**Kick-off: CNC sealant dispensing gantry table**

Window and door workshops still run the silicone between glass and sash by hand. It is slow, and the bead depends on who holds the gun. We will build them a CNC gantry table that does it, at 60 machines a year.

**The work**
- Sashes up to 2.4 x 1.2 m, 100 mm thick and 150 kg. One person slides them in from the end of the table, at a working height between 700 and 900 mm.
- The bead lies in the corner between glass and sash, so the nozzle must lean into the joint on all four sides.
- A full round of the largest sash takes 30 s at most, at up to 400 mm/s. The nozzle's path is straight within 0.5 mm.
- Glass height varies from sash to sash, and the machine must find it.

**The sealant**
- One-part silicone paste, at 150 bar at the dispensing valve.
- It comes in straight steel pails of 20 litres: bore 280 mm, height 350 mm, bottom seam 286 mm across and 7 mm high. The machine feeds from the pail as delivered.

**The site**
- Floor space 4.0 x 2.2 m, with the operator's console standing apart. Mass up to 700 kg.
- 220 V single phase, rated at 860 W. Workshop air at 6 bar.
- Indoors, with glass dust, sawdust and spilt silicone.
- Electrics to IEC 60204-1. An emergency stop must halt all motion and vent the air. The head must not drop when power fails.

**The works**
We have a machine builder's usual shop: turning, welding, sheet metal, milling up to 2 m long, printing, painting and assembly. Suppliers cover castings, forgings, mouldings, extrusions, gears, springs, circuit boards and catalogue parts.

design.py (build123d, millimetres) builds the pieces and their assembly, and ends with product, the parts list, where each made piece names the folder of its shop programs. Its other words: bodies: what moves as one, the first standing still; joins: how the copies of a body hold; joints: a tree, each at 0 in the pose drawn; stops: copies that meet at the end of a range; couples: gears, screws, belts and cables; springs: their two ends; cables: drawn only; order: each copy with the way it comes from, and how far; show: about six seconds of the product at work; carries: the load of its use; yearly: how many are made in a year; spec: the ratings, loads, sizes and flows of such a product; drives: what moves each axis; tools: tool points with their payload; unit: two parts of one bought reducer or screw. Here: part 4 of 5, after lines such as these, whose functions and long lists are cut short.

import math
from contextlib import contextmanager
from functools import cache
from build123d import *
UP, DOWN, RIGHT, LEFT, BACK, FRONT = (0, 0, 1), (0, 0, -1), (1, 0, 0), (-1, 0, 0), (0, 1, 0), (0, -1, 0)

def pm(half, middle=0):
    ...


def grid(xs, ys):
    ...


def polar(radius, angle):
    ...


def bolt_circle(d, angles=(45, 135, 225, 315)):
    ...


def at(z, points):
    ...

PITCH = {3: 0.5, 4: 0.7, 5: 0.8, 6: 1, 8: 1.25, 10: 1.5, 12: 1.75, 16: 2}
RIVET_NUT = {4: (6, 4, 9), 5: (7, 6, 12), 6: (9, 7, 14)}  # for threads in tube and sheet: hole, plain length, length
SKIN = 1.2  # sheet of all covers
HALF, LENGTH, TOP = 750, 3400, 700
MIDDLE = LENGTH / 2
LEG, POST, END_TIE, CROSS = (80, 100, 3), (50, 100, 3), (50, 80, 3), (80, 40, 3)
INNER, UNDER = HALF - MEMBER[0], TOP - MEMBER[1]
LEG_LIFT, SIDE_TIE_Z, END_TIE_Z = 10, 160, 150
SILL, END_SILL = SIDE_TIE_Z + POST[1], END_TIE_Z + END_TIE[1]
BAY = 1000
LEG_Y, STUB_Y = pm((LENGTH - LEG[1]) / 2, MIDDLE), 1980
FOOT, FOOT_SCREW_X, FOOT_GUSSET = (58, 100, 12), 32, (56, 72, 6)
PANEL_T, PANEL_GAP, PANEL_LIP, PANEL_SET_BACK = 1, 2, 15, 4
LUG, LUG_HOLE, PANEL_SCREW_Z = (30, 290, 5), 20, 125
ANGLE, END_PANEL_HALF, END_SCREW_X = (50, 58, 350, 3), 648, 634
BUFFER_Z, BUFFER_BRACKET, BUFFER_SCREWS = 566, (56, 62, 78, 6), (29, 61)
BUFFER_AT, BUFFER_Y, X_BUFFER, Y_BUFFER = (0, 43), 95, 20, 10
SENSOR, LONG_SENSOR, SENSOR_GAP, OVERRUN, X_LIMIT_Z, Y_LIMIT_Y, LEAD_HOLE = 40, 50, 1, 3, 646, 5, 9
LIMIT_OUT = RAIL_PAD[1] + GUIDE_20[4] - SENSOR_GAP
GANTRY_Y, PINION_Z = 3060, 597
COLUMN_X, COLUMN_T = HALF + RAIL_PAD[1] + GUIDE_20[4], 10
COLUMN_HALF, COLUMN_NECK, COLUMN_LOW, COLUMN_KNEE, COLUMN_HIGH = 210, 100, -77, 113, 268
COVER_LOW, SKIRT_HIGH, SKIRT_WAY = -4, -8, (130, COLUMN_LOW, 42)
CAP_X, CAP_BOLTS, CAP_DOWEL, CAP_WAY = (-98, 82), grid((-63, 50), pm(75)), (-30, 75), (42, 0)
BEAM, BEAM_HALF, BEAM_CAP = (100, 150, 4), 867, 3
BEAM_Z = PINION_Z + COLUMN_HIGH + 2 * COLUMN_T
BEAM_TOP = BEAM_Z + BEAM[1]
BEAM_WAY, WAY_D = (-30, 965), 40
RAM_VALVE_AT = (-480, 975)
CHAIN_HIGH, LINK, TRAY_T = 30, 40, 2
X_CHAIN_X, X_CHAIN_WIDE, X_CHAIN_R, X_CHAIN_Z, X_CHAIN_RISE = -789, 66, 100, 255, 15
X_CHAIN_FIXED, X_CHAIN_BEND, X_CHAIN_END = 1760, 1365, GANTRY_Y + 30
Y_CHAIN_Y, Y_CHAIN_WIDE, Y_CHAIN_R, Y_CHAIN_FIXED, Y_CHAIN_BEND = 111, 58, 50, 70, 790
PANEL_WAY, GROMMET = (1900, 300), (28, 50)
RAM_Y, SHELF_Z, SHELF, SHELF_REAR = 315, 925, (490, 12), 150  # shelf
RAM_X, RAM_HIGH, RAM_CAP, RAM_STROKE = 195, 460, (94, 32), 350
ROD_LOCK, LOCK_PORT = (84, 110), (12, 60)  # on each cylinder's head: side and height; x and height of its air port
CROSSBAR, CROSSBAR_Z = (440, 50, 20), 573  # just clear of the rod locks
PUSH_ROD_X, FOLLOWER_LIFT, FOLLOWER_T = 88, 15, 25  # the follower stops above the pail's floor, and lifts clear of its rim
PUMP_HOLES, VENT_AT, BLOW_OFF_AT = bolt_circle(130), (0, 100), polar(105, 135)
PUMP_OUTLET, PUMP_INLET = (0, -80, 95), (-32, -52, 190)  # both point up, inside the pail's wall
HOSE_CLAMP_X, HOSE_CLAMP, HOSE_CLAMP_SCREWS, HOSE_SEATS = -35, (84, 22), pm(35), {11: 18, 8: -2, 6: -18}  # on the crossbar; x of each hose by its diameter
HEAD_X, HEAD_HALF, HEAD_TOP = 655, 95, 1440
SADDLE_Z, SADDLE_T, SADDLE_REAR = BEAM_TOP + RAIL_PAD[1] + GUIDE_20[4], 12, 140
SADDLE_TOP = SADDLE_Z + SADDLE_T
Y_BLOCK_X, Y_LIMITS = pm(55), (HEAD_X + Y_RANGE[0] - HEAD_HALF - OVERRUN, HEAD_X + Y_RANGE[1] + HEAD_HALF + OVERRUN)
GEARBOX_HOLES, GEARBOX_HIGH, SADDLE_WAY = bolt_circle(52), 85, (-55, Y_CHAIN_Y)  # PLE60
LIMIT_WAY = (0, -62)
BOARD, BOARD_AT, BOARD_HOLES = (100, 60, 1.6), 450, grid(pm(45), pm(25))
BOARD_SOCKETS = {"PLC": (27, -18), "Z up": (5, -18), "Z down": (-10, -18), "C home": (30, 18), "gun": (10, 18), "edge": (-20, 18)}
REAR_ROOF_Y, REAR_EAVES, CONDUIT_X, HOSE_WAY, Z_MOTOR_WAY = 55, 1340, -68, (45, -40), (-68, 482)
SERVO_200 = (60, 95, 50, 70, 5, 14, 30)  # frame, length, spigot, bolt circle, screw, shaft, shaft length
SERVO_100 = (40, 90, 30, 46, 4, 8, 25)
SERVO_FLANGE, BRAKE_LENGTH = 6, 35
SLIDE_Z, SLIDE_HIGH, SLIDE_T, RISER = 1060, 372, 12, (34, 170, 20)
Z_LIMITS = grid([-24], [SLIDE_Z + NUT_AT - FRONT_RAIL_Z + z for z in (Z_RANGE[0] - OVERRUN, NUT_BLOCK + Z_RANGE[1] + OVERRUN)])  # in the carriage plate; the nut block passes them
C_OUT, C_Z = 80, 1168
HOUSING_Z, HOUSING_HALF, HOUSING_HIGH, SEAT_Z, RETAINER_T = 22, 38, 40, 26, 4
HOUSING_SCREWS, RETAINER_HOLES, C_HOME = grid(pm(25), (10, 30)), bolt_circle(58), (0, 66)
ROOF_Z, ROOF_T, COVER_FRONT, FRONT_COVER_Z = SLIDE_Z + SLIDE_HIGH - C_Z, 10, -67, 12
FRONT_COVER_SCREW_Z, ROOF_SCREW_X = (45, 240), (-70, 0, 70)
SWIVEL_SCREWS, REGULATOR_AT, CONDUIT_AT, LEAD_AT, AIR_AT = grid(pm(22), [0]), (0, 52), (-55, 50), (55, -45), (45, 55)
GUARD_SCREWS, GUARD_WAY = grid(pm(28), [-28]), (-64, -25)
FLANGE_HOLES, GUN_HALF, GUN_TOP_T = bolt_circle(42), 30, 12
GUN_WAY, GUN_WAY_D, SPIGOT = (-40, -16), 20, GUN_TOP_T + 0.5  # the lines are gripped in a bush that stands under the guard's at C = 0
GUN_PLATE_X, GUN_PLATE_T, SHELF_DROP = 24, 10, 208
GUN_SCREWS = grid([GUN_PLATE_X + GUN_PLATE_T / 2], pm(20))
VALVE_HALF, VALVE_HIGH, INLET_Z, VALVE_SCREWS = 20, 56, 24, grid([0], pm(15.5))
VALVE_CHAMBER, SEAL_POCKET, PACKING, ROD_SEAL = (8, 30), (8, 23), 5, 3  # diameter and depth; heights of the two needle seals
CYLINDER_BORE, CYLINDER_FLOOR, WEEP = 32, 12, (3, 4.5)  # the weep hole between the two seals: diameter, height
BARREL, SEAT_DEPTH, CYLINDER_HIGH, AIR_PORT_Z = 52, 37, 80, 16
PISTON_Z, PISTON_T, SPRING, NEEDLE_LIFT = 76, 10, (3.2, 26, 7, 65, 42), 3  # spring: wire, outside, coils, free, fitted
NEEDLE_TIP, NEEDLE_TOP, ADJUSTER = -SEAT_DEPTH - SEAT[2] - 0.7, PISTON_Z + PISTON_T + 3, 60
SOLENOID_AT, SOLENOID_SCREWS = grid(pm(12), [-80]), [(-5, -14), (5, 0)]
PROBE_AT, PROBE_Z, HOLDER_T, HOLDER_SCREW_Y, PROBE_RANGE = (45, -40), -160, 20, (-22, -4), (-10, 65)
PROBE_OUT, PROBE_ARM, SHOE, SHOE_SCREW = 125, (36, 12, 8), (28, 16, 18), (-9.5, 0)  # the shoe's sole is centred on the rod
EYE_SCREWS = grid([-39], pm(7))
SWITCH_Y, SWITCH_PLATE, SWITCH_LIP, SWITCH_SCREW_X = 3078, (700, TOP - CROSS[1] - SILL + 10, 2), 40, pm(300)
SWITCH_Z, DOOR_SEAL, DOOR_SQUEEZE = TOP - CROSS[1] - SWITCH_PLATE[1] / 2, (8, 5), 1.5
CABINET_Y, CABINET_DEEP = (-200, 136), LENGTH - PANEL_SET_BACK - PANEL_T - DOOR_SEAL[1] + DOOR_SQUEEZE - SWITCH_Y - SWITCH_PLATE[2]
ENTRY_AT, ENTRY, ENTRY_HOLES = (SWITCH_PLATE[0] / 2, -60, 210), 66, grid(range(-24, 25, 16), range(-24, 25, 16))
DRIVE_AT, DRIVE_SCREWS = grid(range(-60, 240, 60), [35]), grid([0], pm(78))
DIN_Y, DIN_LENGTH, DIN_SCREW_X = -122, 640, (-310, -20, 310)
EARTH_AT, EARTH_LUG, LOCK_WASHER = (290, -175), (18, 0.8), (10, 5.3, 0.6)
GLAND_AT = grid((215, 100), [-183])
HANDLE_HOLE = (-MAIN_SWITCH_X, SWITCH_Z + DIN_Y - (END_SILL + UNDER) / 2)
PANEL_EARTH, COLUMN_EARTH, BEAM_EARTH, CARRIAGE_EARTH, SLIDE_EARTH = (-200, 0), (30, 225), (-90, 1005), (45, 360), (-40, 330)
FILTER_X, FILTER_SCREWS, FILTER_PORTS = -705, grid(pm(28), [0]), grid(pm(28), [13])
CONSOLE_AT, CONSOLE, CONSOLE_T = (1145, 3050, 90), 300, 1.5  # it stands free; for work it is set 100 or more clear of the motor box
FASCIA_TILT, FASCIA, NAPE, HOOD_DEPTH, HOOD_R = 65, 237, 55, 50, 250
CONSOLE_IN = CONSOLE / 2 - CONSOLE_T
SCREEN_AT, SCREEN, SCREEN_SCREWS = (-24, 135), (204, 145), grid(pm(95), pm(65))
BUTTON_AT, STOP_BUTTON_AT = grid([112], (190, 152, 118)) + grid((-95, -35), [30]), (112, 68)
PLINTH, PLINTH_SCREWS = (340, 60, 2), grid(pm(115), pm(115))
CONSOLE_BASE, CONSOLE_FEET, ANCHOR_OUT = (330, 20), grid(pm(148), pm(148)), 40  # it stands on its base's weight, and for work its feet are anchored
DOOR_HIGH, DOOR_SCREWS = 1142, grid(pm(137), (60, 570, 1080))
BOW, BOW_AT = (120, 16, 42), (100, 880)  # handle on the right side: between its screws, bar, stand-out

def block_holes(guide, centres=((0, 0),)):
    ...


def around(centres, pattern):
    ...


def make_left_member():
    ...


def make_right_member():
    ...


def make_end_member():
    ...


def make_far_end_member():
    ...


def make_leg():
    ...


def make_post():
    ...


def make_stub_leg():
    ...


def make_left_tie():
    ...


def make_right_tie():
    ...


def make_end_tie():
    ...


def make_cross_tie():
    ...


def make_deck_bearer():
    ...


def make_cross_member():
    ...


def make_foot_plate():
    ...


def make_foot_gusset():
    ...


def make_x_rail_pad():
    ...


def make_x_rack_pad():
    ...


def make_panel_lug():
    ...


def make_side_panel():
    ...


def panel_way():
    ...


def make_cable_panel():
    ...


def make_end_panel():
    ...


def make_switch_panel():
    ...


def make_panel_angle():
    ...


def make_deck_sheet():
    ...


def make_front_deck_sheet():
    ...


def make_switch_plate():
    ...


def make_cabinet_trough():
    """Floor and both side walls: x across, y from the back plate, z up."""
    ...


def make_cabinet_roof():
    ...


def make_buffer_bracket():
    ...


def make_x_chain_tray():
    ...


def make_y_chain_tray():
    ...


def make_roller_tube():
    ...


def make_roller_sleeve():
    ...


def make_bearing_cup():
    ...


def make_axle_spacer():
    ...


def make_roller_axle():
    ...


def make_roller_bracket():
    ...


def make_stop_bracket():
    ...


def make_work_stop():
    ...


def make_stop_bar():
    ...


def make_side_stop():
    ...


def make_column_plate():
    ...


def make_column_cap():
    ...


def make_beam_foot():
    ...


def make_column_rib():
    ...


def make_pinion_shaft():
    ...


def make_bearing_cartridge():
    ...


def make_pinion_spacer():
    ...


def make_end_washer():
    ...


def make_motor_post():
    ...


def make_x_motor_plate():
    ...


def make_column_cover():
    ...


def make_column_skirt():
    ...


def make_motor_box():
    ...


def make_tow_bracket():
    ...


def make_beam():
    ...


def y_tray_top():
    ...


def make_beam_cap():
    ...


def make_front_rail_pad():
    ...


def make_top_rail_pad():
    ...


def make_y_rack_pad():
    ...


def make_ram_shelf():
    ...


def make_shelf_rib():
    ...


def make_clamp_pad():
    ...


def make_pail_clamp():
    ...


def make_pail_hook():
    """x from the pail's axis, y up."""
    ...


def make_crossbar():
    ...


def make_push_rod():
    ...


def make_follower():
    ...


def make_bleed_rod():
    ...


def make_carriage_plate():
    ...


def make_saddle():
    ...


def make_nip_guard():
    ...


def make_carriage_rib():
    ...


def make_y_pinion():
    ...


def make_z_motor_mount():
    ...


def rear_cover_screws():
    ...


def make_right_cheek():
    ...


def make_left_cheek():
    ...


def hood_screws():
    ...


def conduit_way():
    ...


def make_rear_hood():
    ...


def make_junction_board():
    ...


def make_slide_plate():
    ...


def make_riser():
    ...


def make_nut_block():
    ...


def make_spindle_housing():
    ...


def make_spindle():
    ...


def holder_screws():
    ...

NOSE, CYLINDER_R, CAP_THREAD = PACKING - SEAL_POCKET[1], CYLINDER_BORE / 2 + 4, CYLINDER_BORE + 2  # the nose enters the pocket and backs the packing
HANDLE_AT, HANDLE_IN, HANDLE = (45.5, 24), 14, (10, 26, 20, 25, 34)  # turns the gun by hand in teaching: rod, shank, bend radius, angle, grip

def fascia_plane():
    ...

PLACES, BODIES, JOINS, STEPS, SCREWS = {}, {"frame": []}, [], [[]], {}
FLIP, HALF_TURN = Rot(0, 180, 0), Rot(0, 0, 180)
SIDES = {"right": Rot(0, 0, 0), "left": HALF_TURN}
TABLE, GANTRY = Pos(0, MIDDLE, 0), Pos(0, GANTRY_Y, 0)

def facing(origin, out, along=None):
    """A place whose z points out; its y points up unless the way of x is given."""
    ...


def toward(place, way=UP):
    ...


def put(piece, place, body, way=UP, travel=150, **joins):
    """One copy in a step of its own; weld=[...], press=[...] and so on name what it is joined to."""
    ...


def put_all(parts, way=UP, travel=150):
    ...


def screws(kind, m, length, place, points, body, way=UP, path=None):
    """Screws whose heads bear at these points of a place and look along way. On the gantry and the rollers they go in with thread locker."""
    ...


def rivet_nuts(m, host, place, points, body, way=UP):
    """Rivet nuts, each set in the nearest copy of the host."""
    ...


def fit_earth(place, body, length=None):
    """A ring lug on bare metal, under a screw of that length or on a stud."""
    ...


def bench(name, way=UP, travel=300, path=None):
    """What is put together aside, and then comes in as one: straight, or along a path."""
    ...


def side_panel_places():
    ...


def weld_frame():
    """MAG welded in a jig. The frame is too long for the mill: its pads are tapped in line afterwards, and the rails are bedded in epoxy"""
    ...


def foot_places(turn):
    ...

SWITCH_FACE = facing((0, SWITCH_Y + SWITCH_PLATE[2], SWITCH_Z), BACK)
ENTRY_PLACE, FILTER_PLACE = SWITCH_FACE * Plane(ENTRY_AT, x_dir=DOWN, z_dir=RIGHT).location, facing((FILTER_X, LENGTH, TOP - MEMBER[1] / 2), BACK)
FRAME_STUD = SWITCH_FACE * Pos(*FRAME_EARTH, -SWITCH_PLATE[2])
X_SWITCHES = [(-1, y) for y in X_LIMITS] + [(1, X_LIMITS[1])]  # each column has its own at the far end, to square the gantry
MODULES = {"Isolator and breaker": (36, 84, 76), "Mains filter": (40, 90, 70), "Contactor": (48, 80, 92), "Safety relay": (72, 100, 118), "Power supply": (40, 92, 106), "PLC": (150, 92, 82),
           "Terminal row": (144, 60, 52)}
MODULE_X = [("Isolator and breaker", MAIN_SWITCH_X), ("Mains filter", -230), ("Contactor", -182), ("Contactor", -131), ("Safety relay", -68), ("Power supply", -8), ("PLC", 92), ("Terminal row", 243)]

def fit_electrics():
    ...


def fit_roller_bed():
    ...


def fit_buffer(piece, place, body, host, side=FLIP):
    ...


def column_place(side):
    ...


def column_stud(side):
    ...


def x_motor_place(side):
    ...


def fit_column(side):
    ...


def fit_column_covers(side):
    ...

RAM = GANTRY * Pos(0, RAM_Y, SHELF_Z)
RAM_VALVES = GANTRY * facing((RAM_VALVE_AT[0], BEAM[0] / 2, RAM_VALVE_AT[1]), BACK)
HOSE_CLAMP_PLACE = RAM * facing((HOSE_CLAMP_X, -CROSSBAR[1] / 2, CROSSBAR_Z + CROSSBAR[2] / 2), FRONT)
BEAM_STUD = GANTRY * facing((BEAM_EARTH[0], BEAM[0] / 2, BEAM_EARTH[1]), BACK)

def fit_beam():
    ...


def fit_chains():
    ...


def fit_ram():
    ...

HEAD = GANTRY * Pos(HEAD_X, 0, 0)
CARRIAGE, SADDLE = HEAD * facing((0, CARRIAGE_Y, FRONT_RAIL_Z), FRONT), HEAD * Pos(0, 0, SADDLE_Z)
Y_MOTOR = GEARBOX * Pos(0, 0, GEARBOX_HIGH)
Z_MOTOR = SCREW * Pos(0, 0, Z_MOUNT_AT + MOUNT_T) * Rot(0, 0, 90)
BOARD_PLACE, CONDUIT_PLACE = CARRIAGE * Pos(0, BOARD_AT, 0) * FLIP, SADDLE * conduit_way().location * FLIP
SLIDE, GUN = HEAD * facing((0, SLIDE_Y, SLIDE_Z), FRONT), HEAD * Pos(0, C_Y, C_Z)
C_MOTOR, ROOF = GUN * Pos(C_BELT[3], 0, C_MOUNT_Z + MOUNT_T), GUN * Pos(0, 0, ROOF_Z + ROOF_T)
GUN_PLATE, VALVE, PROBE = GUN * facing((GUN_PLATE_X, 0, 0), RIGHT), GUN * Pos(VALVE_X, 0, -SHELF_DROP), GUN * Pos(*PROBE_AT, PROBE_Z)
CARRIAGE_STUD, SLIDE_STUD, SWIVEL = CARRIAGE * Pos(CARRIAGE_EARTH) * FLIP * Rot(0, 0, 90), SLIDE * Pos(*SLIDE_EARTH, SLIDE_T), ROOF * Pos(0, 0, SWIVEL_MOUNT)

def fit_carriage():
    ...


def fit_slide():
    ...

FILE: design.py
def fit_gun():
    """The threads of the piston and the air fitting go in with locking thread sealant."""
    body = "gun"
    with bench("gun frame", path=[[0, 0, -20], [0, -300, 0]]):
        put("Gun plate", GUN_PLATE, body)
        put("Probe holder", GUN * Pos(0, 0, PROBE_Z - HOLDER_T), body, RIGHT)
        screws("Cap", 5, 20, GUN_PLATE, at(0, holder_screws()), body, DOWN)
        with bench("handle", BACK):
            root = GUN * Pos(*HANDLE_AT, PROBE_Z - HOLDER_T / 2)
            put("Setting handle", root * Pos(0, -HANDLE_IN, 0), body)
            put("Handle nut", root * facing((0, 0, 0), BACK), body, FRONT)
        put_all([("Probe cylinder", PROBE, body), ("Probe rod", PROBE, "probe")])
        arm = PROBE * Pos(0, 0, -PROBE_OUT)
        put("Thin nut M4", arm * Pos(0, 0, PROBE_ARM[2]), "probe", DOWN)
        put("Probe arm", arm, "probe", DOWN)
        put("Probe shoe", arm * Pos(0, 0, -SHOE[2]), "probe", DOWN)
        screws("Cap", 4, 16, arm, at(PROBE_ARM[2], [SHOE_SCREW]), "probe")
        put_all([("Solenoid valve", GUN_PLATE * Pos(x, y, GUN_PLATE_T), body) for x, y in SOLENOID_AT], RIGHT)
        screws("Cap", 3, 35, GUN_PLATE, at(GUN_PLATE_T + 27, around(SOLENOID_AT, SOLENOID_SCREWS)), body)
        top = put("Gun top", GUN * Pos(0, 0, -GUN_TOP_T), body)
        put("Gun bush", GUN * Pos(*GUN_WAY, -GUN_TOP_T) * FLIP, body, DOWN, 20, press=[top])
        screws("Cap", 5, 16, GUN, at(-5.5, GUN_SCREWS), body)
    screws("Cap", 5, 16, GUN, at(5.5 - GUN_TOP_T, FLANGE_HOLES), body, DOWN)
    put("Elbow", GUN * Pos(0, 0, -SPIGOT), body, DOWN, 300)
    with bench("valve", path=[[0, 0, -10], [-60, 0, 0], [0, -300, 0]]):
        put("Valve body", VALVE, body)
        put("Sealing ring", VALVE * FLIP, body, DOWN)
        with bench("barrel", DOWN):
            barrel = put("Seat barrel", VALVE, body)
            put("Needle seat", VALVE * Pos(0, 0, -SEAT_DEPTH), body, press=[barrel])
        put("Needle packing", VALVE * Pos(0, 0, VALVE_HIGH - SEAL_POCKET[1]), body, press=["Valve body-1"])
        cylinder = VALVE * Pos(0, 0, VALVE_HIGH)
        put("Sealing ring", cylinder, body)
        put("Valve cylinder", cylinder, body)
        put("Needle air seal", cylinder * Pos(0, 0, CYLINDER_FLOOR - ROD_SEAL), body, press=["Valve cylinder-1"])
        put("Air fitting", cylinder * facing((0, -CYLINDER_R, AIR_PORT_Z), FRONT), body, FRONT)
        with bench("needle", UP, 200):
            put("Needle", VALVE * Pos(0, 0, NEEDLE_TIP), "needle")
            put("Piston", VALVE * Pos(0, 0, PISTON_Z), "needle")
            put("Thin nut M4", VALVE * Pos(0, 0, PISTON_Z + PISTON_T), "needle")
            put("Piston seal", VALVE * Pos(0, 0, PISTON_Z + PISTON_T / 2), "needle", "opened")
        put("Valve spring", VALVE * Pos(0, 0, PISTON_Z + PISTON_T), body)
        put("Valve cap", cylinder * Pos(0, 0, CYLINDER_HIGH), body)
        put("Adjuster nut", cylinder * Pos(0, 0, CYLINDER_HIGH + 6), body)
        put("Adjuster screw", VALVE * Pos(0, 0, NEEDLE_TOP + NEEDLE_LIFT + ADJUSTER), body, UP, 80)  # sets the needle's lift
        shelf = GUN * Pos(0, 0, -SHELF_DROP - GUN_PLATE_T)
        put("Valve shelf", shelf, body, DOWN, 60)
        screws("Cap", 4, 20, VALVE, at(-GUN_PLATE_T, VALVE_SCREWS), body, DOWN)
        put("Edge sensor", shelf * Pos(EYE_SCREWS[0][0], 0, 0), body, DOWN)
        screws("Cap", 3, 16, shelf, at(GUN_PLATE_T, EYE_SCREWS), body)
        put("Elbow", VALVE * facing((-VALVE_HALF, 0, INLET_Z), RIGHT, DOWN), body, LEFT)
        tip = VALVE * Pos(0, 0, -BARREL)
        with bench("nozzle", DOWN):
            nozzle = put("Nozzle", tip, body)
            put("Union nut", tip, body)
            put("Nozzle collar", tip, body, solder=[nozzle])  # silver soldered
    screws("Cap", 5, 20, shelf, at(0, GUN_SCREWS), body, DOWN)


def fit_covers():
    for side in SIDES:
        fit_column_covers(side)
    cheeks = {side: SADDLE * turn * facing((HEAD_HALF, 0, 0), RIGHT) for side, turn in SIDES.items()}
    # The hood stays with its hoses; either cheek comes off by itself for the Y motor and the junction board.
    hood = put("Rear hood", SADDLE, "carriage", UP, 400)
    for points, way in hood_screws():
        screws("Button", 4, 8, SADDLE, points, "carriage", way)
    for place in (HEAD * Pos(*HOSE_WAY, HEAD_TOP), CONDUIT_PLACE):
        put("Hose grommet", place, "carriage", toward(place), 40, snap=[hood])
    for side, cheek in cheeks.items():
        put(f"{side.capitalize()} cheek", cheek, "carriage", [toward(cheek, (0, 0, 10)), [0, 0, 400]])
    for cheek, hand in zip(cheeks.values(), (1, -1)):
        screws("Button", 4, 8, cheek, [(hand * x, y, SKIN) for x, y in rear_cover_screws()], "carriage")
    put("Front cover", GUN * facing((0, COVER_FRONT + SKIN, 0), FRONT), "slide", FRONT, 200)
    for hand in (1, -1):
        screws("Button", 4, 8, GUN, [(hand * (HEAD_HALF + SKIN), C_OUT + SLIDE_T / 2, z) for z in FRONT_COVER_SCREW_Z], "slide", (hand, 0, 0))


END_PANELS = [TABLE * turn * facing((0, PANEL_SET_BACK - MIDDLE, (END_SILL + UNDER) / 2), BACK) for turn in SIDES.values()]
PANEL_STUD = END_PANELS[1] * Pos(*PANEL_EARTH, PANEL_T)


def panel_screws(place, x, length):
    screws("Button", 5, length, place, at(0, grid(pm(x), pm(PANEL_SCREW_Z))), "frame", DOWN)


def fit_panels():
    on_leg = [(0, y, LEG_Y[0] - PANEL_SET_BACK - PANEL_T) for y in pm(PANEL_SCREW_Z - 30)]
    for angle in (end * turn * Pos(-INNER, 0, PANEL_T) for end in END_PANELS for turn in SIDES.values()):
        rivet_nuts(5, "Leg", angle, on_leg, "frame", RIGHT)
        put("Panel angle", angle, "frame", toward(angle, DOWN))
        screws("Button", 5, 16, angle * Pos(ANGLE[3], 0, 0), on_leg, "frame", RIGHT)
        rivet_nuts(5, "Panel angle", angle, at(0, grid([INNER - END_SCREW_X], pm(PANEL_SCREW_Z))), "frame", DOWN)
    sides = side_panel_places()
    pierced = sides.pop(4)
    for piece, places, x, length in (("End panel", END_PANELS[:1], END_SCREW_X, 16), ("Side panel", sides, BAY / 2 - LUG_HOLE, 8), ("Cable panel", [pierced], BAY / 2 - LUG_HOLE, 8)):
        for place in places:
            put(piece, place, "frame", toward(place, DOWN), 60)
            panel_screws(place, x, length)
    put("Grommet", pierced * Pos(panel_way()), "frame", LEFT, 40, snap=["Cable panel-1"])


def close_switchgear():
    place = END_PANELS[1]
    with bench("switch panel", BACK, 100):
        door = put("Switch panel", place, "frame")
        put("Door seal", place * Pos(0, SWITCH_Z + sum(CABINET_Y) / 2 - (END_SILL + UNDER) / 2, PANEL_T), "frame", FRONT, glue=[door])
        put("Earth stud", place * Pos(PANEL_EARTH) * FLIP, "frame", BACK)
        fit_earth(PANEL_STUD, "frame")
        put("Main switch handle", place * Pos(HANDLE_HOLE) * FLIP, "frame", BACK)
        put("Handle ring nut", place * Pos(*HANDLE_HOLE, PANEL_T), "frame", FRONT)
    panel_screws(place, END_SCREW_X, 16)


DESK_PLACE = Pos(CONSOLE_AT)
FASCIA_PLACE, DOOR_PLACE = DESK_PLACE * fascia_plane().location, DESK_PLACE * facing((0, CONSOLE, 0), BACK)


def build_console():
    body, fascia, out = "frame", FASCIA_PLACE, toward(FASCIA_PLACE)
    floor = DESK_PLACE * Pos(0, CONSOLE / 2, 0)
    plinth = put("Plinth", floor * Pos(0, 0, -PLINTH[2]), body)
    sides = [put(piece, DESK_PLACE * facing((x, 0, 0), RIGHT), body, weld=[plinth]) for piece, x in (("Console left", -CONSOLE / 2), ("Console right", CONSOLE_IN))]  # TIG
    put("Console front", DESK_PLACE, body, FRONT, 300, weld=[plinth, *sides])
    face = put("Fascia", fascia, body, out, weld=sides)
    with bench("console hood", toward(fascia, BACK)):
        hood = put("Console hood", fascia, body, weld=[face])
        put("Hood gable", fascia * Pos(0, 0, CONSOLE_T - HOOD_DEPTH), body, toward(fascia, DOWN), weld=[hood])
    base = floor * Pos(0, 0, -PLINTH[2] - CONSOLE_BASE[1])
    put("Console base", base, body, DOWN)
    screws("Cap", 8, 16, floor, at(0, PLINTH_SCREWS), body)
    for k, (x, y) in enumerate(CONSOLE_FEET, 1):
        with bench(f"console foot {k}", DOWN):
            put("Console foot", floor * Pos(x, y, -CONSOLE_AT[2]) * Rot(0, 0, 0 if y > 0 else 180), body)
            put("Foot nut", base * Pos(x, y, 0) * FLIP, body)
    put("Touch screen", fascia * Pos(SCREEN_AT), body, out)
    bow = DESK_PLACE * facing((CONSOLE / 2, *BOW_AT), RIGHT)
    put("Bow handle", bow, body, RIGHT)
    screws("Button", 6, 12, bow, at(-CONSOLE_T, grid(pm(BOW[0] / 2), [0])), body, DOWN, path=[[-40, 0, 0], [0, CONSOLE + 50, 0]])
    screws("Button", 4, 8, fascia, at(-CONSOLE_T, around([SCREEN_AT], SCREEN_SCREWS)), body, DOWN)
    put_all([("Push button", fascia * Pos(p), body) for p in BUTTON_AT] + [("Stop button", fascia * Pos(STOP_BUTTON_AT), body)], out)
    put_all([("Gland nut", fascia * Pos(x, y, -CONSOLE_T) * FLIP, body) for x, y in BUTTON_AT + [STOP_BUTTON_AT]], toward(fascia, DOWN), 35)
    with bench("console door", BACK):
        put("Console door", DOOR_PLACE, body)
        put("Cable gland", DOOR_PLACE * Pos(0, 60, SKIN), body, BACK)
        put("Gland nut", DOOR_PLACE * Pos(0, 60, 0) * FLIP, body, FRONT)
    put_all([("Tapping screw", DOOR_PLACE * Pos(x, y, SKIN), body) for x, y in DOOR_SCREWS], BACK)


def fit_x_buffers():
    """At the far end the bracket is turned round and carries its buffer inside, which leaves the parked gantry its braking distance."""
    for side in (-1, 1):
        for y, hand in ((BUFFER_Y, FLIP), (LENGTH - LEG[1] + BUFFER_Y, Pos(0, 0, BUFFER_BRACKET[3]))):
            fit_buffer("Buffer", facing((side * HALF, y, BUFFER_Z), FRONT, (0, 0, -side)), "frame", "Leg", hand)


def assemble():
    weld_frame()
    feet = [foot * Pos(FOOT_SCREW_X, 0, 0) for turn in SIDES.values() for foot in foot_places(turn)]
    put_all([("Levelling foot", foot * Pos(0, 0, -LEG_LIFT), "frame") for foot in feet], DOWN)
    put_all([("Foot nut", foot * Pos(0, 0, FOOT[2]), "frame") for foot in feet])
    fit_electrics()
    fit_panels()
    fit_roller_bed()
    for side in SIDES:
        fit_column(side)
    fit_beam()
    fit_carriage()
    fit_slide()
    fit_gun()
    fit_covers()
    fit_chains()
    fit_ram()
    fit_x_buffers()
    close_switchgear()
    with bench("console", RIGHT):
        build_console()


assemble()


# Cables, air tubes and sealant hoses

CABLES = []
LEAD, AIR, BRAID = "black rubber", "#1ea0dc plastic", "#d8d8d4 plastic"
PLUS, MINUS, EARTH = "#c0281e plastic", "black plastic", "#8fb030 plastic"
BUNDLE = [(0, 0)] + bolt_circle(18, range(0, 360, 60)) + bolt_circle(28, (30, 210, 90))  # places in a round hole
LANES = [(8 * k, 0) for k in range(-3, 4)] + grid((-8, 8, 0), [7])  # places in the X chain
ORIGIN = Pos(0, 0, 0)
ISOLATOR, MAINS_FILTER, K1, K2, RELAY, SUPPLY, PLC, ROW = range(len(MODULE_X))
ROW_POLES = {name: k - 6 for k, name in enumerate(("screen", "buttons", "stop 1", "stop 2", "dump", "0 V", "L", "N", "mains earth", "cabinet earth", "frame earth", "gantry earth"))}
RELAY_POLES = dict(zip(("24 V", "0 V", "K1", "K2", "brake", "dump", "feedback out", "feedback in", "stop 1", "stop 2", "signal"), [(pole, row) for row in (1, -1) for pole in range(-3, 3)]))
COIL, MIRROR = 1, -2  # poles of a contactor: its coil and its mirror contact


def run(body, place, *points):
    return [[body, list((place * Pos(x, y, z)).position), toward(place, way)] for x, y, z, way in points]


def lay(d, finish, *runs):
    CABLES.append({"d": d, "finish": finish, "through": sum(runs, [])})


def terminal(index, pole, row):
    """A terminal of the switchgear: poles count from its middle, rows are 1 above and -1 below."""
    piece, x = MODULE_X[index]
    wide, high, deep = MODULES[piece]
    return x + 12 * pole + (6 if wide // 12 % 2 == 0 else 0), DIN_Y + row * (high / 2 - 8), deep - 19


def row_terminal(name, row):
    return terminal(ROW, ROW_POLES[name], row)


def relay_terminal(name):
    return terminal(RELAY, *RELAY_POLES[name])


def lug(body, stud, way=RIGHT):
    return run(body, stud, (1 - EARTH_LUG[0], 0, LOCK_WASHER[2] + 2.8, way))


def socket(index, row):
    x, y = DRIVE_AT[index]
    return x, y + 45 * row, 140


def jumper(d, finish, a, b, over=150):
    way = Vector(b[:2]) - Vector(a[:2])
    lay(d, finish, run("frame", SWITCH_FACE, (*a, UP), *[(*a[:2], over - 25, UP)] * (a[2] < over - 35), ((a[0] + b[0]) / 2, (a[1] + b[1]) / 2, over, tuple(way.normalized())),
                       *[(*b[:2], over - 25, DOWN)] * (b[2] < over - 35), (*b, DOWN)))


def leave_cabinet(start, k):
    """From a terminal or socket out through its own hole in the entry plate."""
    x, y, z = start
    return (run("frame", SWITCH_FACE, (x, y, z, UP), (min(x + 30, 270), y, 190 + 3 * k, (0.6, 0, 0.8)))
            + run("frame", ENTRY_PLACE * Pos(ENTRY_HOLES[k]), (0, 0, -12, UP), (0, 0, 20, UP)))


def through_x_chain(k):
    """From beside the cabinet through the side panel and the X chain into the left column."""
    (side, lift), (u, v) = LANES[k], BUNDLE[k]
    way, low, radius, lane = PANEL_WAY[1] + lift, X_CHAIN_Z + CHAIN_HIGH / 2 + lift, X_CHAIN_R - lift, X_CHAIN_X + side
    return (run("frame", ORIGIN, (-600 + side, SWITCH_Y - 50, way, FRONT), (-600 + side, PANEL_WAY[0] + 120, way, FRONT), (-720, PANEL_WAY[0] - side, way, LEFT),
                (PANEL_SET_BACK - HALF, PANEL_WAY[0] - side, way, LEFT), (lane, PANEL_WAY[0] - 55, way, FRONT), (lane, X_CHAIN_FIXED + 20, low, FRONT), (lane, X_CHAIN_BEND, low, FRONT),
                (lane, X_CHAIN_BEND - radius + 2, low + radius, UP), (lane, X_CHAIN_BEND, low + 2 * radius, BACK))
            + run("gantry", ORIGIN, (lane, X_CHAIN_END, low + 2 * radius + X_CHAIN_RISE, BACK), (u - COLUMN_X - 39, GANTRY_Y + SKIRT_WAY[0] + v, PINION_Z + COLUMN_LOW, UP)))


def to_column(start, k):
    return leave_cabinet(start, k) + through_x_chain(k)


def up_column(k):
    u, v = BUNDLE[k]
    return run("gantry", GANTRY, (u - COLUMN_X - CAP_WAY[0], SKIRT_WAY[0] + v, 660, UP))


def into_beam(k):
    (u, v), x = BUNDLE[k], -COLUMN_X - CAP_WAY[0]
    return run("gantry", GANTRY, (x + u, v, BEAM_Z - 25, UP), (x + u, v, BEAM_Z + 10, UP))


def along_beam(k):
    u, v = BUNDLE[k]
    return into_beam(k) + run("gantry", GANTRY, (-COLUMN_X + 30, v, BEAM_WAY[1] - u, RIGHT))


def out_of_beam(k):
    u, v = BUNDLE[k]
    return along_beam(k) + run("gantry", GANTRY, (BEAM_WAY[0] - 50, v, BEAM_WAY[1] - u, RIGHT), (BEAM_WAY[0] - v, BEAM[0] / 2, BEAM_WAY[1] - u, BACK))


def behind_beam(start, k):
    return to_column(start, k) + up_column(k) + out_of_beam(k)


def to_right_column(k):
    (u, v), down = BUNDLE[k], COLUMN_X + CAP_WAY[0]
    return along_beam(k) + run("gantry", GANTRY, (down - 60, v, BEAM_WAY[1] - u, RIGHT), (down - u, v, BEAM_Z + 5, DOWN), (down - u, v, BEAM_Z - 30, DOWN))


def through_y_chain(side):
    y, low, x = Y_CHAIN_Y + side, y_tray_top() + CHAIN_HIGH / 2, SADDLE_WAY[0] - 12
    return (run("gantry", GANTRY, (Y_CHAIN_FIXED - 20, y, low, RIGHT), (Y_CHAIN_BEND, y, low, RIGHT), (Y_CHAIN_BEND + Y_CHAIN_R - 2, y, low + Y_CHAIN_R, UP),
                (Y_CHAIN_BEND, y, low + 2 * Y_CHAIN_R, LEFT))
            + run("carriage", HEAD, (-25, y, low + 2 * Y_CHAIN_R, LEFT), (x, Y_CHAIN_Y + 0.8 * side, SADDLE_TOP + 12, UP)))


ARCH = 1570


def conduit(u=0, v=0):
    out = Vector(toward(CONDUIT_PLACE))
    hole = conduit_way().from_local_coords((-v, 0)) + Vector(u, 0, SADDLE_Z)
    return (run("carriage", HEAD, (*(hole - out * 10), tuple(out)), (*(hole + out * 8), tuple(out)), (hole.X, hole.Y + 22, hole.Z + 70, UP), (hole.X, -50, ARCH + v, FRONT))
            + run("slide", ROOF, (CONDUIT_AT[0] + u, CONDUIT_AT[1] - v, 5, DOWN), (CONDUIT_AT[0] + u, CONDUIT_AT[1] - v, -ROOF_T - 5, DOWN)))


def to_gun(u, v):
    """Through the guard, round a free loop of 210 and into the gun's bush. At either end of C the loop is drawn out to 180 round the spindle's neck, above the gun."""
    return (run("slide", GUN * Pos(*GUARD_WAY, HOUSING_Z), (u, v, 10, DOWN), (u, v, -8, DOWN))
            + run("slide", GUN * Pos(u, 0, 0), (-66, -48, -48 - v, FRONT), (-56, -76 - v, -22, UP), (-44, -42, 11 + v, BACK))
            + run("gun", GUN * Pos(GUN_WAY), (u, v, -5, DOWN), (u, v, -GUN_TOP_T - 6, DOWN)))


def servo_plug(body, place, servo, brake=0):
    return run(body, place, (0, servo[0] / 2 + 9, servo[1] + brake - 36, FRONT))


def board_plug(name, way=DOWN):
    return run("carriage", BOARD_PLACE, (*BOARD_SOCKETS[name], 10 + BOARD[2], way))


def wire_cabinet():
    for pole, name, colour in ((-1, "L", "#7a4a2a plastic"), (0, "N", "#2a55b0 plastic")):
        for a, b, row in ((ISOLATOR, MAINS_FILTER, 1), (MAINS_FILTER, K1, -1), (K1, K2, 1)):
            jumper(2.5, colour, terminal(a, pole, row), terminal(b, pole, row), 112 + 4 * pole)
        jumper(2.5, colour, row_terminal(name, -1), terminal(ISOLATOR, pole, -1), 160 + 4 * pole)
        jumper(2.5, colour, terminal(MAINS_FILTER, pole, -1), terminal(SUPPLY, pole, -1), 140 + 4 * pole)
    plus, minus = terminal(SUPPLY, -1, 1), terminal(SUPPLY, 0, 1)
    for source, name, pole, colour in ((plus, "24 V", -5, PLUS), (minus, "0 V", -4, MINUS)):
        jumper(2, colour, source, terminal(PLC, pole, 1), 144 + 4 * pole)
        jumper(2, colour, source, relay_terminal(name), 148 + 4 * pole)
    # Each contactor has its own output of the safety relay, and both mirror contacts lie in series in its reset loop.
    for contactor, name, feedback in ((K1, "K1", "feedback out"), (K2, "K2", "feedback in")):
        jumper(2, PLUS, relay_terminal(name), terminal(contactor, COIL, 1), 155 - 8 * contactor)
        jumper(2, MINUS, terminal(contactor, COIL, -1), minus, 170 - 8 * contactor)
        jumper(2, BRAID, relay_terminal(feedback), terminal(contactor, MIRROR, -1), 150 - 8 * contactor)
    jumper(2, BRAID, terminal(K1, MIRROR, 1), terminal(K2, MIRROR, 1), 102)
    # The relay also feeds the dump valve, and the Z brake by way of its amplifier's brake terminals.
    x, y, z = socket(1, -1)
    for source, valve, colour in ((relay_terminal("dump"), "dump", PLUS), (minus, "0 V", MINUS)):
        jumper(2, colour, source, row_terminal(valve, -1), 135)
    for source, side, colour in ((relay_terminal("brake"), -4, PLUS), (minus, 4, MINUS)):
        jumper(2, colour, source, (x + side, y - 10, z), 160)
    for name in ("stop 1", "stop 2"):
        jumper(3, BRAID, row_terminal(name, -1), relay_terminal(name), 150 + 4 * ROW_POLES[name])
    jumper(2, BRAID, relay_terminal("signal"), terminal(PLC, -6, -1), 122)
    for k in range(len(DRIVE_AT)):
        jumper(5, LEAD, terminal(K2, 0, -1), socket(k, -1), 175)
        jumper(4, BRAID, terminal(PLC, k, 1), socket(k, 0), 175)
    for name, pole in (("screen", 5), ("buttons", 4)):
        jumper(4, BRAID, row_terminal(name, -1), terminal(PLC, pole, -1), 130 - 6 * pole)


def wire_base():
    (mains, low), (desk, _) = GLAND_AT
    lay(9, LEAD, run("frame", ORIGIN, (-100, LENGTH - 60, 4.5, FRONT), (-120, SWITCH_Y - 40, 4.5, FRONT), (-170, SWITCH_Y - 170, 140, UP)),
        run("frame", SWITCH_FACE, (mains, low, -30, UP), (mains, low, 45, UP), (mains + 20, low + 45, 100, BACK), (*row_terminal("L", 1), DOWN)))
    lay(9, LEAD, run("frame", SWITCH_FACE, (*row_terminal("stop 1", 1), UP), (170, low + 50, 130, FRONT), (desk + 25, low, 90, (-0.7, 0, -0.7)), (desk, low, 10, DOWN), (desk, low, -30, DOWN)),
        run("frame", ORIGIN, (60, SWITCH_Y - 200, 140, DOWN), (600, SWITCH_Y - 100, 4.5, RIGHT), (900, 3300, 4.5, BACK), (1040, 3490, 4.5, RIGHT)),
        run("frame", DOOR_PLACE, (0, 60, 35, DOWN), (0, 60, -15, DOWN), (0, 130, -70, BACK), (0, 900, -50, BACK)), run("frame", FASCIA_PLACE, (SCREEN_AT[0], SCREEN_AT[1] - 40, -28, UP)))
    for x, y in BUTTON_AT + [STOP_BUTTON_AT]:
        start = (min(x, 55), max(y, 85))
        way = tuple((Vector(x, y) - Vector(start)).normalized())
        lay(3, BRAID, run("frame", FASCIA_PLACE, (*start, -28, DOWN), ((x + start[0]) / 2, (y + start[1]) / 2, -52, way), (x, y, -32, UP)))
    lay(3, LEAD, leave_cabinet(row_terminal("dump", 1), 5), run("frame", ORIGIN, (-480, 3290, 260, DOWN), (-600, 3375, 125, BACK), (-650, 3425, 250, UP)),
        run("frame", FILTER_PLACE, (-45, -60, 24, BACK), (-20, -8, 24, RIGHT)))
    level = Pos(0, 0, X_LIMIT_Z)
    for k, (side, y) in enumerate(X_SWITCHES):
        heading = 1 if y > MIDDLE else -1
        way = [(-440, 3230, -150, UP), (-400, 3180, -20, RIGHT), (560, 3180, -20, RIGHT)] if side > 0 else [(-520, 3200, -120, (-0.5, -0.5, 0.7))] + [(20 - INNER, SWITCH_Y + 40, 0, FRONT)] * (heading < 0)
        lay(3, LEAD, leave_cabinet(terminal(PLC, k, -1), 10 + k),
            run("frame", level, *way, (side * (INNER - 20), y - 20 * heading, 0, (0, heading, 0)), (side * (INNER - 5), y, 0, (side, 0, 0)), (side * (HALF + LIMIT_OUT - LONG_SENSOR), y, 0, (side, 0, 0))))


def bond():
    """Protective earth: cabinet, its panel, frame, both columns, beam, carriage and slide. Covers are earthed by their screws."""
    jumper(4, EARTH, row_terminal("cabinet earth", -1), (EARTH_AT[0] - EARTH_LUG[0] + 1, EARTH_AT[1], 4), 70)
    lay(4, EARTH, run("frame", SWITCH_FACE, (*row_terminal("cabinet earth", 1), UP), (120, -40, 190, LEFT), (20, -150, 250, RIGHT), (270, -110, 285, BACK)), lug("frame", PANEL_STUD))
    lay(4, EARTH, leave_cabinet(row_terminal("frame earth", -1), 13), run("frame", ORIGIN, (-400, 3230, 300, DOWN), (-290, 3130, 210, FRONT)), lug("frame", FRAME_STUD))
    left, right = column_stud("left"), column_stud("right")
    lay(4, EARTH, to_column(row_terminal("gantry earth", -1), 9), up_column(9), run("gantry", left, (-70, -30, 15, (0.6, 0.8, 0))), lug("gantry", left))
    for k, tail in ((9, out_of_beam(9) + run("gantry", BEAM_STUD, (-45, -5, 25, RIGHT)) + lug("gantry", BEAM_STUD)), (0, to_right_column(0) + run("gantry", right, (-45, 5, 15, FRONT)) + lug("gantry", right))):
        lay(4, EARTH, lug("gantry", left, LEFT), run("gantry", left, (-45, 5, 18, (0, 0.6, 0.8))), tail)
    lay(4, EARTH, lug("gantry", BEAM_STUD, LEFT), through_y_chain(18), run("carriage", HEAD, (-58, 45, 1200, FRONT), (0, -10, 1205, RIGHT), (45, -50, 1225, (0, -0.6, 0.8))), lug("carriage", CARRIAGE_STUD))
    lay(4, EARTH, lug("carriage", CARRIAGE_STUD, LEFT), run("carriage", HEAD, (20, -45, 1235, LEFT), (-50, 10, 1320, (0, 0.7, 0.7))), conduit(1, 7.5), run("slide", SLIDE_STUD, (-38, 12, 12, FRONT)), lug("slide", SLIDE_STUD))


def wire_gantry():
    lay(7, LEAD, to_column(socket(4, 1), 0), run("gantry", column_place("left"), (-110, 60, 45, BACK), (-75, 150, 50, BACK), (-50, 195, 85, UP), (-62, 165, 115, FRONT)),
        servo_plug("gantry", x_motor_place("left"), SERVO_200))
    lay(7, LEAD, to_column(socket(3, 1), 6), up_column(6), to_right_column(6),
        run("gantry", column_place("right"), (-40, 205, 85, UP), (-62, 165, 115, FRONT)), servo_plug("gantry", x_motor_place("right"), SERVO_200))
    lay(7, LEAD, behind_beam(socket(2, 1), 1), through_y_chain(3), run("carriage", HEAD, (-60, 120, 1180, UP), (-25, 124, 1225, RIGHT)), servo_plug("carriage", Y_MOTOR, SERVO_200))
    lay(7, LEAD, behind_beam(socket(1, 1), 2), through_y_chain(-21), run("carriage", HEAD, (-62, -20, 1340, UP)), run("carriage", CARRIAGE, (*Z_MOTOR_WAY, -5, UP), (*Z_MOTOR_WAY, 12, UP)),
        servo_plug("carriage", Z_MOTOR, SERVO_100, BRAKE_LENGTH))
    lay(7, LEAD, behind_beam(socket(0, 1), 3), through_y_chain(-5), conduit(5, 0), run("slide", GUN, (0, 66, 205, RIGHT), (60, 68, 180, DOWN)), servo_plug("slide", C_MOTOR, SERVO_100))
    lay(6, BRAID, behind_beam(terminal(PLC, 5, 1), 4), through_y_chain(-13), run("carriage", HEAD, (-45, -20, 1320, UP)), board_plug("PLC"))
    lay(24, LEAD, conduit())
    for k, x in enumerate(Y_LIMITS, 7):
        lay(3, LEAD, to_column(terminal(PLC, k - 9, 1), k), up_column(k), into_beam(k),
            run("gantry", GANTRY, (-COLUMN_X, Y_LIMIT_Y, BEAM_TOP - 50, RIGHT), *[(x - 30, Y_LIMIT_Y, BEAM_TOP - 50, RIGHT)] * (x > 0), (x, Y_LIMIT_Y, BEAM_TOP + LIMIT_OUT - LONG_SENSOR, UP)))
    (x, upper), (_, lower) = reversed(Z_LIMITS)
    lay(3, LEAD, run("carriage", CARRIAGE, (x, upper, -21, DOWN), (x, upper + 30, -45, BACK), (x, BOARD_AT - 50, -45, BACK)), board_plug("Z up"))
    lay(3, LEAD, run("carriage", CARRIAGE, (x, lower, -21, DOWN), (x, lower + 11, -32, BACK)), run("carriage", SADDLE, (*LIMIT_WAY, -10, UP), (*LIMIT_WAY, 30, UP)),
        run("carriage", CARRIAGE, (10, BOARD_AT - 50, -45, BACK)), board_plug("Z down"))


LINE = 3.2  # the gun's four lines lie in a square


def wire_head():
    plugs = [(x, y + 46, GUN_PLATE_T + 30) for x, y in SOLENOID_AT]
    for d, name, offset, tail in (
            (3, "C home", (-5, 4), run("slide", GUN, (*C_HOME, 120, DOWN), (*C_HOME, SENSOR + SENSOR_GAP, DOWN))),
            (5, "gun", (-3, -5), to_gun(LINE, -LINE) + run("gun", GUN, (0, -38, -34, RIGHT), (45, -34, -20, (0.8, 0.6, 0))) + run("gun", GUN_PLATE, (*plugs[0], FRONT)))):
        lay(d, BRAID, board_plug(name, UP), run("carriage", HEAD, (-50, 20, 1345, BACK)), conduit(*offset), tail)
    for side, colour in ((-3, PLUS), (3, MINUS)):
        lay(2, colour, run("gun", GUN_PLATE * Pos(0, 0, side), (plugs[0][0] + 5, *plugs[0][1:], BACK), (0, plugs[0][1] + 9, plugs[0][2], RIGHT), (*plugs[1], FRONT)))
    lay(3, LEAD, run("gun", GUN_PLATE, (plugs[0][0] - 7, plugs[0][1] - 9, GUN_PLATE_T + 30, LEFT)), run("gun", PROBE, (14, 8, 70, DOWN), (6, 0, 25, LEFT)))  # to the reed switch
    lay(5, LEAD, board_plug("edge", UP), run("carriage", HEAD, (HOSE_WAY[0] - 8, HOSE_WAY[1], HEAD_TOP - 5, UP), (-30, -70, HEAD_TOP + 30, LEFT)),
        run("slide", ROOF, (-112, 95, -30, DOWN), (-112, 10, -165, (0, -0.7, -0.7)), (-92, -78, -190, (0.8, -0.5, 0)), (25, -80, -110, (0.5, 0, 0.85)), (LEAD_AT[0], -80, 0, UP),
            (LEAD_AT[0], -62, 22, BACK), (*LEAD_AT, 5, DOWN), (*LEAD_AT, -20, DOWN), (0, -48, -70, LEFT)),
        to_gun(-LINE, -LINE), run("gun", GUN, (-48, -24, -120, DOWN), (-64, -16, -210, DOWN), (EYE_SCREWS[0][0] - 6, 0, -SHELF_DROP - 28, RIGHT)))


def through_hose_clamp(d, way):
    x, z = HOSE_SEATS[d], HOSE_CLAMP[1] / 2
    return run("ram", HOSE_CLAMP_PLACE, *[(x, way * y, z, (0, way, 0)) for y in pm(CROSSBAR[2])])

def pipe_up():
    (x, y), outlet = FILTER_PORTS
    lay(10, AIR, run("frame", ORIGIN, (FILTER_X + 200, LENGTH + 80, 5, LEFT)), run("frame", FILTER_PLACE, (x, -500, 75, BACK), (x, y - 40, 75, BACK), (x, y, 38, DOWN)))
    lay(8, AIR, run("frame", FILTER_PLACE, (*outlet, 38, UP), (outlet[0], y - 35, 66, FRONT)), run("frame", ORIGIN, (-660, 3440, 220, DOWN), (-630, 3375, 125, FRONT), (-590, 3220, 220, (0, -0.7, 0.7))),
        through_x_chain(5), up_column(5), out_of_beam(5), run("gantry", GANTRY, (-90, 100, 970, LEFT), (-300, 73, RAM_VALVE_AT[1], LEFT)), run("gantry", RAM_VALVES, (-65, 0, 23, RIGHT)))
    # The last two ports feed the rod locks: a shuttle valve gives them the air of whichever ram line has it.
    ports = [run("gantry", RAM_VALVES, (x, -20, z, FRONT)) for x, z in grid(range(-60, 61, 20), [30]) + grid(pm(30), [14])]
    outlets = [port + run("gantry", GANTRY, (-380, 110 + 7 * k, SHELF_Z + 12, RIGHT)) for k, port in enumerate(ports[:5] + ports[7:])]
    # The head's air arches freely over the Z motor and comes down beside it, with slack for the whole Z stroke.
    lay(6, AIR, outlets[0], through_y_chain(10), run("carriage", HEAD, (20, 40, 1330, (0.3, -0.7, 0.6)), (HOSE_WAY[0] + 4, HOSE_WAY[1], HEAD_TOP - 5, UP)),
        run("slide", ROOF * Pos(REGULATOR_AT), (42, 86, 118, FRONT), (*polar(42, 40), 56, DOWN), (*polar(16, 40), 30, (*polar(-1, 40), 0))))
    port = -RAM_CAP[0] / 2 - 16
    for (x, z), outlet in zip(grid(pm(RAM_X), (16, RAM_HIGH - RAM_CAP[1] + 14)) + grid(pm(RAM_X, LOCK_PORT[0]), [RAM_HIGH - 4 + LOCK_PORT[1]]), outlets[1:]):
        rise = [(x, port - 25, 70, UP), (x, port - 25, z - 25, UP)] * (z > 16)
        lay(6, LEAD, outlet, run("gantry", RAM, (x - 40, -162, 12, RIGHT), *rise, (x, port, z, BACK)))
    # Pump air and blow-off air hang in a free bight of 1250 beside the pail, of which the raised ram takes 1100; from the crossbar they go down inside the pail.
    pump = RAM * Pos(0, 0, FOLLOWER_LIFT + FOLLOWER_T)
    for k, (d, port, tail) in enumerate(((8, ports[5], [(*PUMP_INLET, DOWN)]), (6, ports[6], [(-60, 0, 330, (0, 0.5, -0.85)), (*BLOW_OFF_AT, 150, DOWN), (*BLOW_OFF_AT, 30, DOWN)]))):
        bight = RAM * Pos(-10 * k, 10 * k, 0)
        lay(d, LEAD, port, run("gantry", bight, (-510, -170, -15, BACK), (-440, -50, -20, RIGHT), (-290, -100, 90, (0.3, 0, 0.95))),
            run("ram", bight, (-140, -100, 640, (0.9, 0.4, 0.2))), through_hose_clamp(d, -1), run("ram", pump, *tail))
    # The sealant hose rises inside the pail to the crossbar and arches over to the head: 1700 of free hose for a span of 960 at most.
    lay(11, LEAD, run("ram", pump, (*PUMP_OUTLET, UP), (0, PUMP_OUTLET[1], 250, UP)), through_hose_clamp(11, 1), run("ram", RAM, (10, -70, 950, (0.15, -0.2, 0.97))),
        run("slide", SWIVEL, (-10, 10, 340, (0.1, -0.1, -0.99)), (0, 0, 96, DOWN)))
    lay(9, BRAID, run("gun", GUN, (-30, 0, -SPIGOT - 21, LEFT), (-66, 0, -72, DOWN)), run("gun", VALVE, (-VALVE_HALF - 21, 0, INLET_Z + 30, DOWN)))
    # The probe's valve is fed at 2.5 bar by the regulator; the needle's valve takes the line's 6 bar from a tee at the regulator's inlet.
    feeds = (run("slide", ROOF, (*REGULATOR_AT, 0, DOWN), (*REGULATOR_AT, -15, DOWN), (-45, 10, -90, (-0.3, -0.4, -0.85))),
             run("slide", ROOF, (*(Vector(REGULATOR_AT) + Vector(16, 0, 30)), RIGHT), (*AIR_AT, 5, DOWN), (*AIR_AT, -15, DOWN), (-15, 30, -50, LEFT)))
    rounds = ([(-20, -40, -40, (0.8, -0.6, 0)), (40, -48, -28, RIGHT), (60, -36, -52, DOWN)], [(-34, 0, -52, BACK), (0, 42, -60, RIGHT), (48, 44, -70, (0.9, -0.4, 0))])
    for side, (x, y), feed, points in zip((-1, 1), SOLENOID_AT, feeds, rounds):
        lay(6, AIR, feed, to_gun(-side * LINE, LINE), run("gun", GUN, *points), run("gun", GUN_PLATE, (x + 9 * side, y + 8, GUN_PLATE_T + 22, (-side, 0, 0))))
    (near, y), (far, _) = SOLENOID_AT
    lay(4, AIR, run("gun", GUN_PLATE, (far, y - 40, GUN_PLATE_T + 18, FRONT)), run("gun", GUN, (35, 42, -135, LEFT), (-25, 34, -130, LEFT), (-42, 0, -125, FRONT), (-32, -54, -134, RIGHT)),
        run("gun", VALVE, (0, -CYLINDER_R - 17, VALVE_HIGH + AIR_PORT_Z, BACK)))
    for z, height in ((9, -30), (112, -10)):
        middle = (z + y + height - PROBE_Z) / 2
        lay(4, AIR, run("gun", GUN_PLATE, (near - 9, y + height, GUN_PLATE_T + 23, LEFT)), run("gun", PROBE, (2, -12, middle, LEFT), (-30, -12, z, BACK), (-16, 0, z, RIGHT)))


wire_cabinet()
wire_base()
wire_gantry()
wire_head()
bond()
pipe_up()


# The product

STEEL, SHEET, FREE_CUTTING, STAINLESS = "mild steel S235", "steel DC01", "free-cutting steel 11SMnPb30", "stainless steel 303"
ALUMINIUM, ACETAL = "aluminium 6061-T6", "acetal (POM)"
BLACK, CREAM, DECK_GREY = "#26282a paint", "#dcd3b6 paint", "#c4bba6 paint"


def male(d, pitch, start, end):
    return {"male": True, "d": d, "pitch": pitch, "from": [0, 0, start], "to": [0, 0, end]}


def female(d, pitch, start, end):
    return {**male(d, pitch, start, end), "male": False}


def threads(m, points, depth, way=UP, outside=False):
    return [{"male": outside, "d": m, "pitch": PITCH[m], "from": list(p), "to": list(Vector(p) + Vector(way) * depth)} for p in points]


def block_threads(guide):
    return threads(guide[7], at(guide[4], block_holes(guide)), 7.5, DOWN)


def rivet_thread(m):
    return female(m, PITCH[m], -RIVET_NUT[m][1], -RIVET_NUT[m][2])


def made(folder, material, finish, *planned):
    return {"folder": folder, "material": material, "finish": finish, **({"threads": list(planned)} if planned else {})}


def bought(name, material, finish, grams, *cut):
    return {"bought": name, "material": material, "finish": finish, "grams": grams, **({"threads": list(cut)} if cut else {})}


def joint(name, kind, on, moves, place, axis, span=None):
    return {"name": name, "type": kind, "on": on, "moves": moves, "at": list(place.position), "axis": list(axis), **({"range": list(span)} if span else {})}


def drive(name, by, rated, peak, speed, brake=False):
    return {"joint": name, "by": by, "rated": rated, "peak": peak, "speed": speed, "brake": brake}


if __name__ == "__main__":
    assembly = Compound(children=[
        *[place * make_right_member() for place in PLACES["Right member"]],  # Right member
        *[place * make_left_member() for place in PLACES["Left member"]],  # Left member
        *[place * make_end_member() for place in PLACES["End member"]],  # End member
        *[place * make_far_end_member() for place in PLACES["Far end member"]],  # Far end member
        *[place * make_leg() for place in PLACES["Leg"]],  # Leg
        *[place * make_stub_leg() for place in PLACES["Stub leg"]],  # Stub leg
        *[place * make_post() for place in PLACES["Post"]],  # Post
        *[place * make_right_tie() for place in PLACES["Right tie"]],  # Right tie
        *[place * make_left_tie() for place in PLACES["Left tie"]],  # Left tie
        *[place * make_end_tie() for place in PLACES["End tie"]],  # End tie
        *[place * make_cross_tie() for place in PLACES["Cross tie"]],  # Cross tie
        *[place * make_deck_bearer() for place in PLACES["Deck bearer"]],  # Deck bearer
        *[place * make_cross_member() for place in PLACES["Cross member"]],  # Cross member
        *[place * make_foot_plate() for place in PLACES["Foot plate"]],  # Foot plate
        *[place * make_foot_gusset() for place in PLACES["Foot gusset"]],  # Foot gusset
        *[place * make_x_rail_pad() for place in PLACES["X rail pad"]],  # X rail pad
        *[place * make_x_rack_pad() for place in PLACES["X rack pad"]],  # X rack pad
        *[place * make_panel_lug() for place in PLACES["Panel lug"]],  # Panel lug
        *[place * make_side_panel() for place in PLACES["Side panel"]],  # Side panel
        *[place * make_cable_panel() for place in PLACES["Cable panel"]],  # Cable panel
        *[place * make_end_panel() for place in PLACES["End panel"]],  # End panel
        *[place * make_switch_panel() for place in PLACES["Switch panel"]],  # Switch panel
        *[place * make_panel_angle() for place in PLACES["Panel angle"]],  # Panel angle
        *[place * make_deck_sheet() for place in PLACES["Deck sheet"]],  # Deck sheet
        *[place * make_front_deck_sheet() for place in PLACES["Front deck sheet"]],  # Front deck sheet
        *[place * make_switch_plate() for place in PLACES["Switch plate"]],  # Switch plate
        *[place * make_cabinet_trough() for place in PLACES["Cabinet trough"]],  # Cabinet trough
        *[place * make_cabinet_roof() for place in PLACES["Cabinet roof"]],  # Cabinet roof
        *[place * make_buffer_bracket() for place in PLACES["Buffer bracket"]],  # Buffer bracket
        *[place * make_x_chain_tray() for place in PLACES["X chain tray"]],  # X chain tray
        *[place * make_y_chain_tray() for place in PLACES["Y chain tray"]],  # Y chain tray
        *[place * make_roller_tube() for place in PLACES["Roller tube"]],  # Roller tube
        *[place * make_roller_sleeve() for place in PLACES["Roller sleeve"]],  # Roller sleeve
        *[place * make_bearing_cup() for place in PLACES["Bearing cup"]],  # Bearing cup
        *[place * make_axle_spacer() for place in PLACES["Axle spacer"]],  # Axle spacer
        *[place * make_roller_axle() for place in PLACES["Roller axle"]],  # Roller axle
        *[place * make_roller_bracket() for place in PLACES["Roller bracket"]],  # Roller bracket
        *[place * make_stop_bracket() for place in PLACES["Stop bracket"]],  # Stop bracket
        *[place * make_work_stop() for place in PLACES["Work stop"]],  # Work stop
        *[place * make_stop_bar() for place in PLACES["Stop bar"]],  # Stop bar
        *[place * make_side_stop() for place in PLACES["Side stop"]],  # Side stop
        *[place * make_column_plate() for place in PLACES["Column plate"]],  # Column plate
        *[place * make_column_cap() for place in PLACES["Column cap"]],  # Column cap
        *[place * make_column_rib() for place in PLACES["Column rib"]],  # Column rib
        *[place * make_pinion_shaft() for place in PLACES["Pinion shaft"]],  # Pinion shaft
        *[place * make_bearing_cartridge() for place in PLACES["Bearing cartridge"]],  # Bearing cartridge
        *[place * make_pinion_spacer() for place in PLACES["Pinion spacer"]],  # Pinion spacer
        *[place * make_end_washer() for place in PLACES["End washer"]],  # End washer
        *[place * make_motor_post() for place in PLACES["Motor post"]],  # Motor post
        *[place * make_x_motor_plate() for place in PLACES["X motor plate"]],  # X motor plate
        *[place * make_column_cover() for place in PLACES["Column cover"]],  # Column cover
        *[place * make_column_skirt() for place in PLACES["Column skirt"]],  # Column skirt
        *[place * make_motor_box() for place in PLACES["Motor box"]],  # Motor box
        *[place * make_tow_bracket() for place in PLACES["Tow bracket"]],  # Tow bracket
        *[place * make_beam() for place in PLACES["Beam"]],  # Beam
        *[place * make_beam_cap() for place in PLACES["Beam cap"]],  # Beam cap
        *[place * make_beam_foot() for place in PLACES["Beam foot"]],  # Beam foot
        *[place * make_front_rail_pad() for place in PLACES["Front rail pad"]],  # Front rail pad
        *[place * make_top_rail_pad() for place in PLACES["Top rail pad"]],  # Top rail pad
        *[place * make_y_rack_pad() for place in PLACES["Y rack pad"]],  # Y rack pad
        *[place * make_ram_shelf() for place in PLACES["Ram shelf"]],  # Ram shelf
        *[place * make_shelf_rib() for place in PLACES["Shelf rib"]],  # Shelf rib
        *[place * make_clamp_pad() for place in PLACES["Clamp pad"]],  # Clamp pad
        *[place * make_pail_clamp() for place in PLACES["Pail clamp"]],  # Pail clamp
        *[place * make_pail_hook() for place in PLACES["Pail hook"]],  # Pail hook
        *[place * make_bleed_rod() for place in PLACES["Bleed rod"]],  # Bleed rod
        *[place * make_crossbar() for place in PLACES["Crossbar"]],  # Crossbar
        *[place * make_push_rod() for place in PLACES["Push rod"]],  # Push rod
        *[place * make_follower() for place in PLACES["Follower"]],  # Follower
        *[place * make_carriage_plate() for place in PLACES["Carriage plate"]],  # Carriage plate
        *[place * make_saddle() for place in PLACES["Saddle"]],  # Saddle
        *[place * make_nip_guard() for place in PLACES["Nip guard"]],  # Nip guard
        *[place * make_carriage_rib() for place in PLACES["Carriage rib"]],  # Carriage rib
        *[place * make_y_pinion() for place in PLACES["Y pinion"]],  # Y pinion
        *[place * make_z_motor_mount() for place in PLACES["Z motor mount"]],  # Z motor mount
        *[place * make_right_cheek() for place in PLACES["Right cheek"]],  # Right cheek
        *[place * make_left_cheek() for place in PLACES["Left cheek"]],  # Left cheek
        *[place * make_rear_hood() for place in PLACES["Rear hood"]],  # Rear hood
        *[place * make_junction_board() for place in PLACES["Junction board"]],  # Junction board
        *[place * make_slide_plate() for place in PLACES["Slide plate"]],  # Slide plate
        *[place * make_riser() for place in PLACES["Riser"]],  # Riser
        *[place * make_nut_block() for place in PLACES["Nut block"]],  # Nut block
        *[place * make_spindle_housing() for place in PLACES["Spindle housing"]],  # Spindle housing
        *[place * make_spindle() for place in PLACES["Spindle"]],  # Spindle
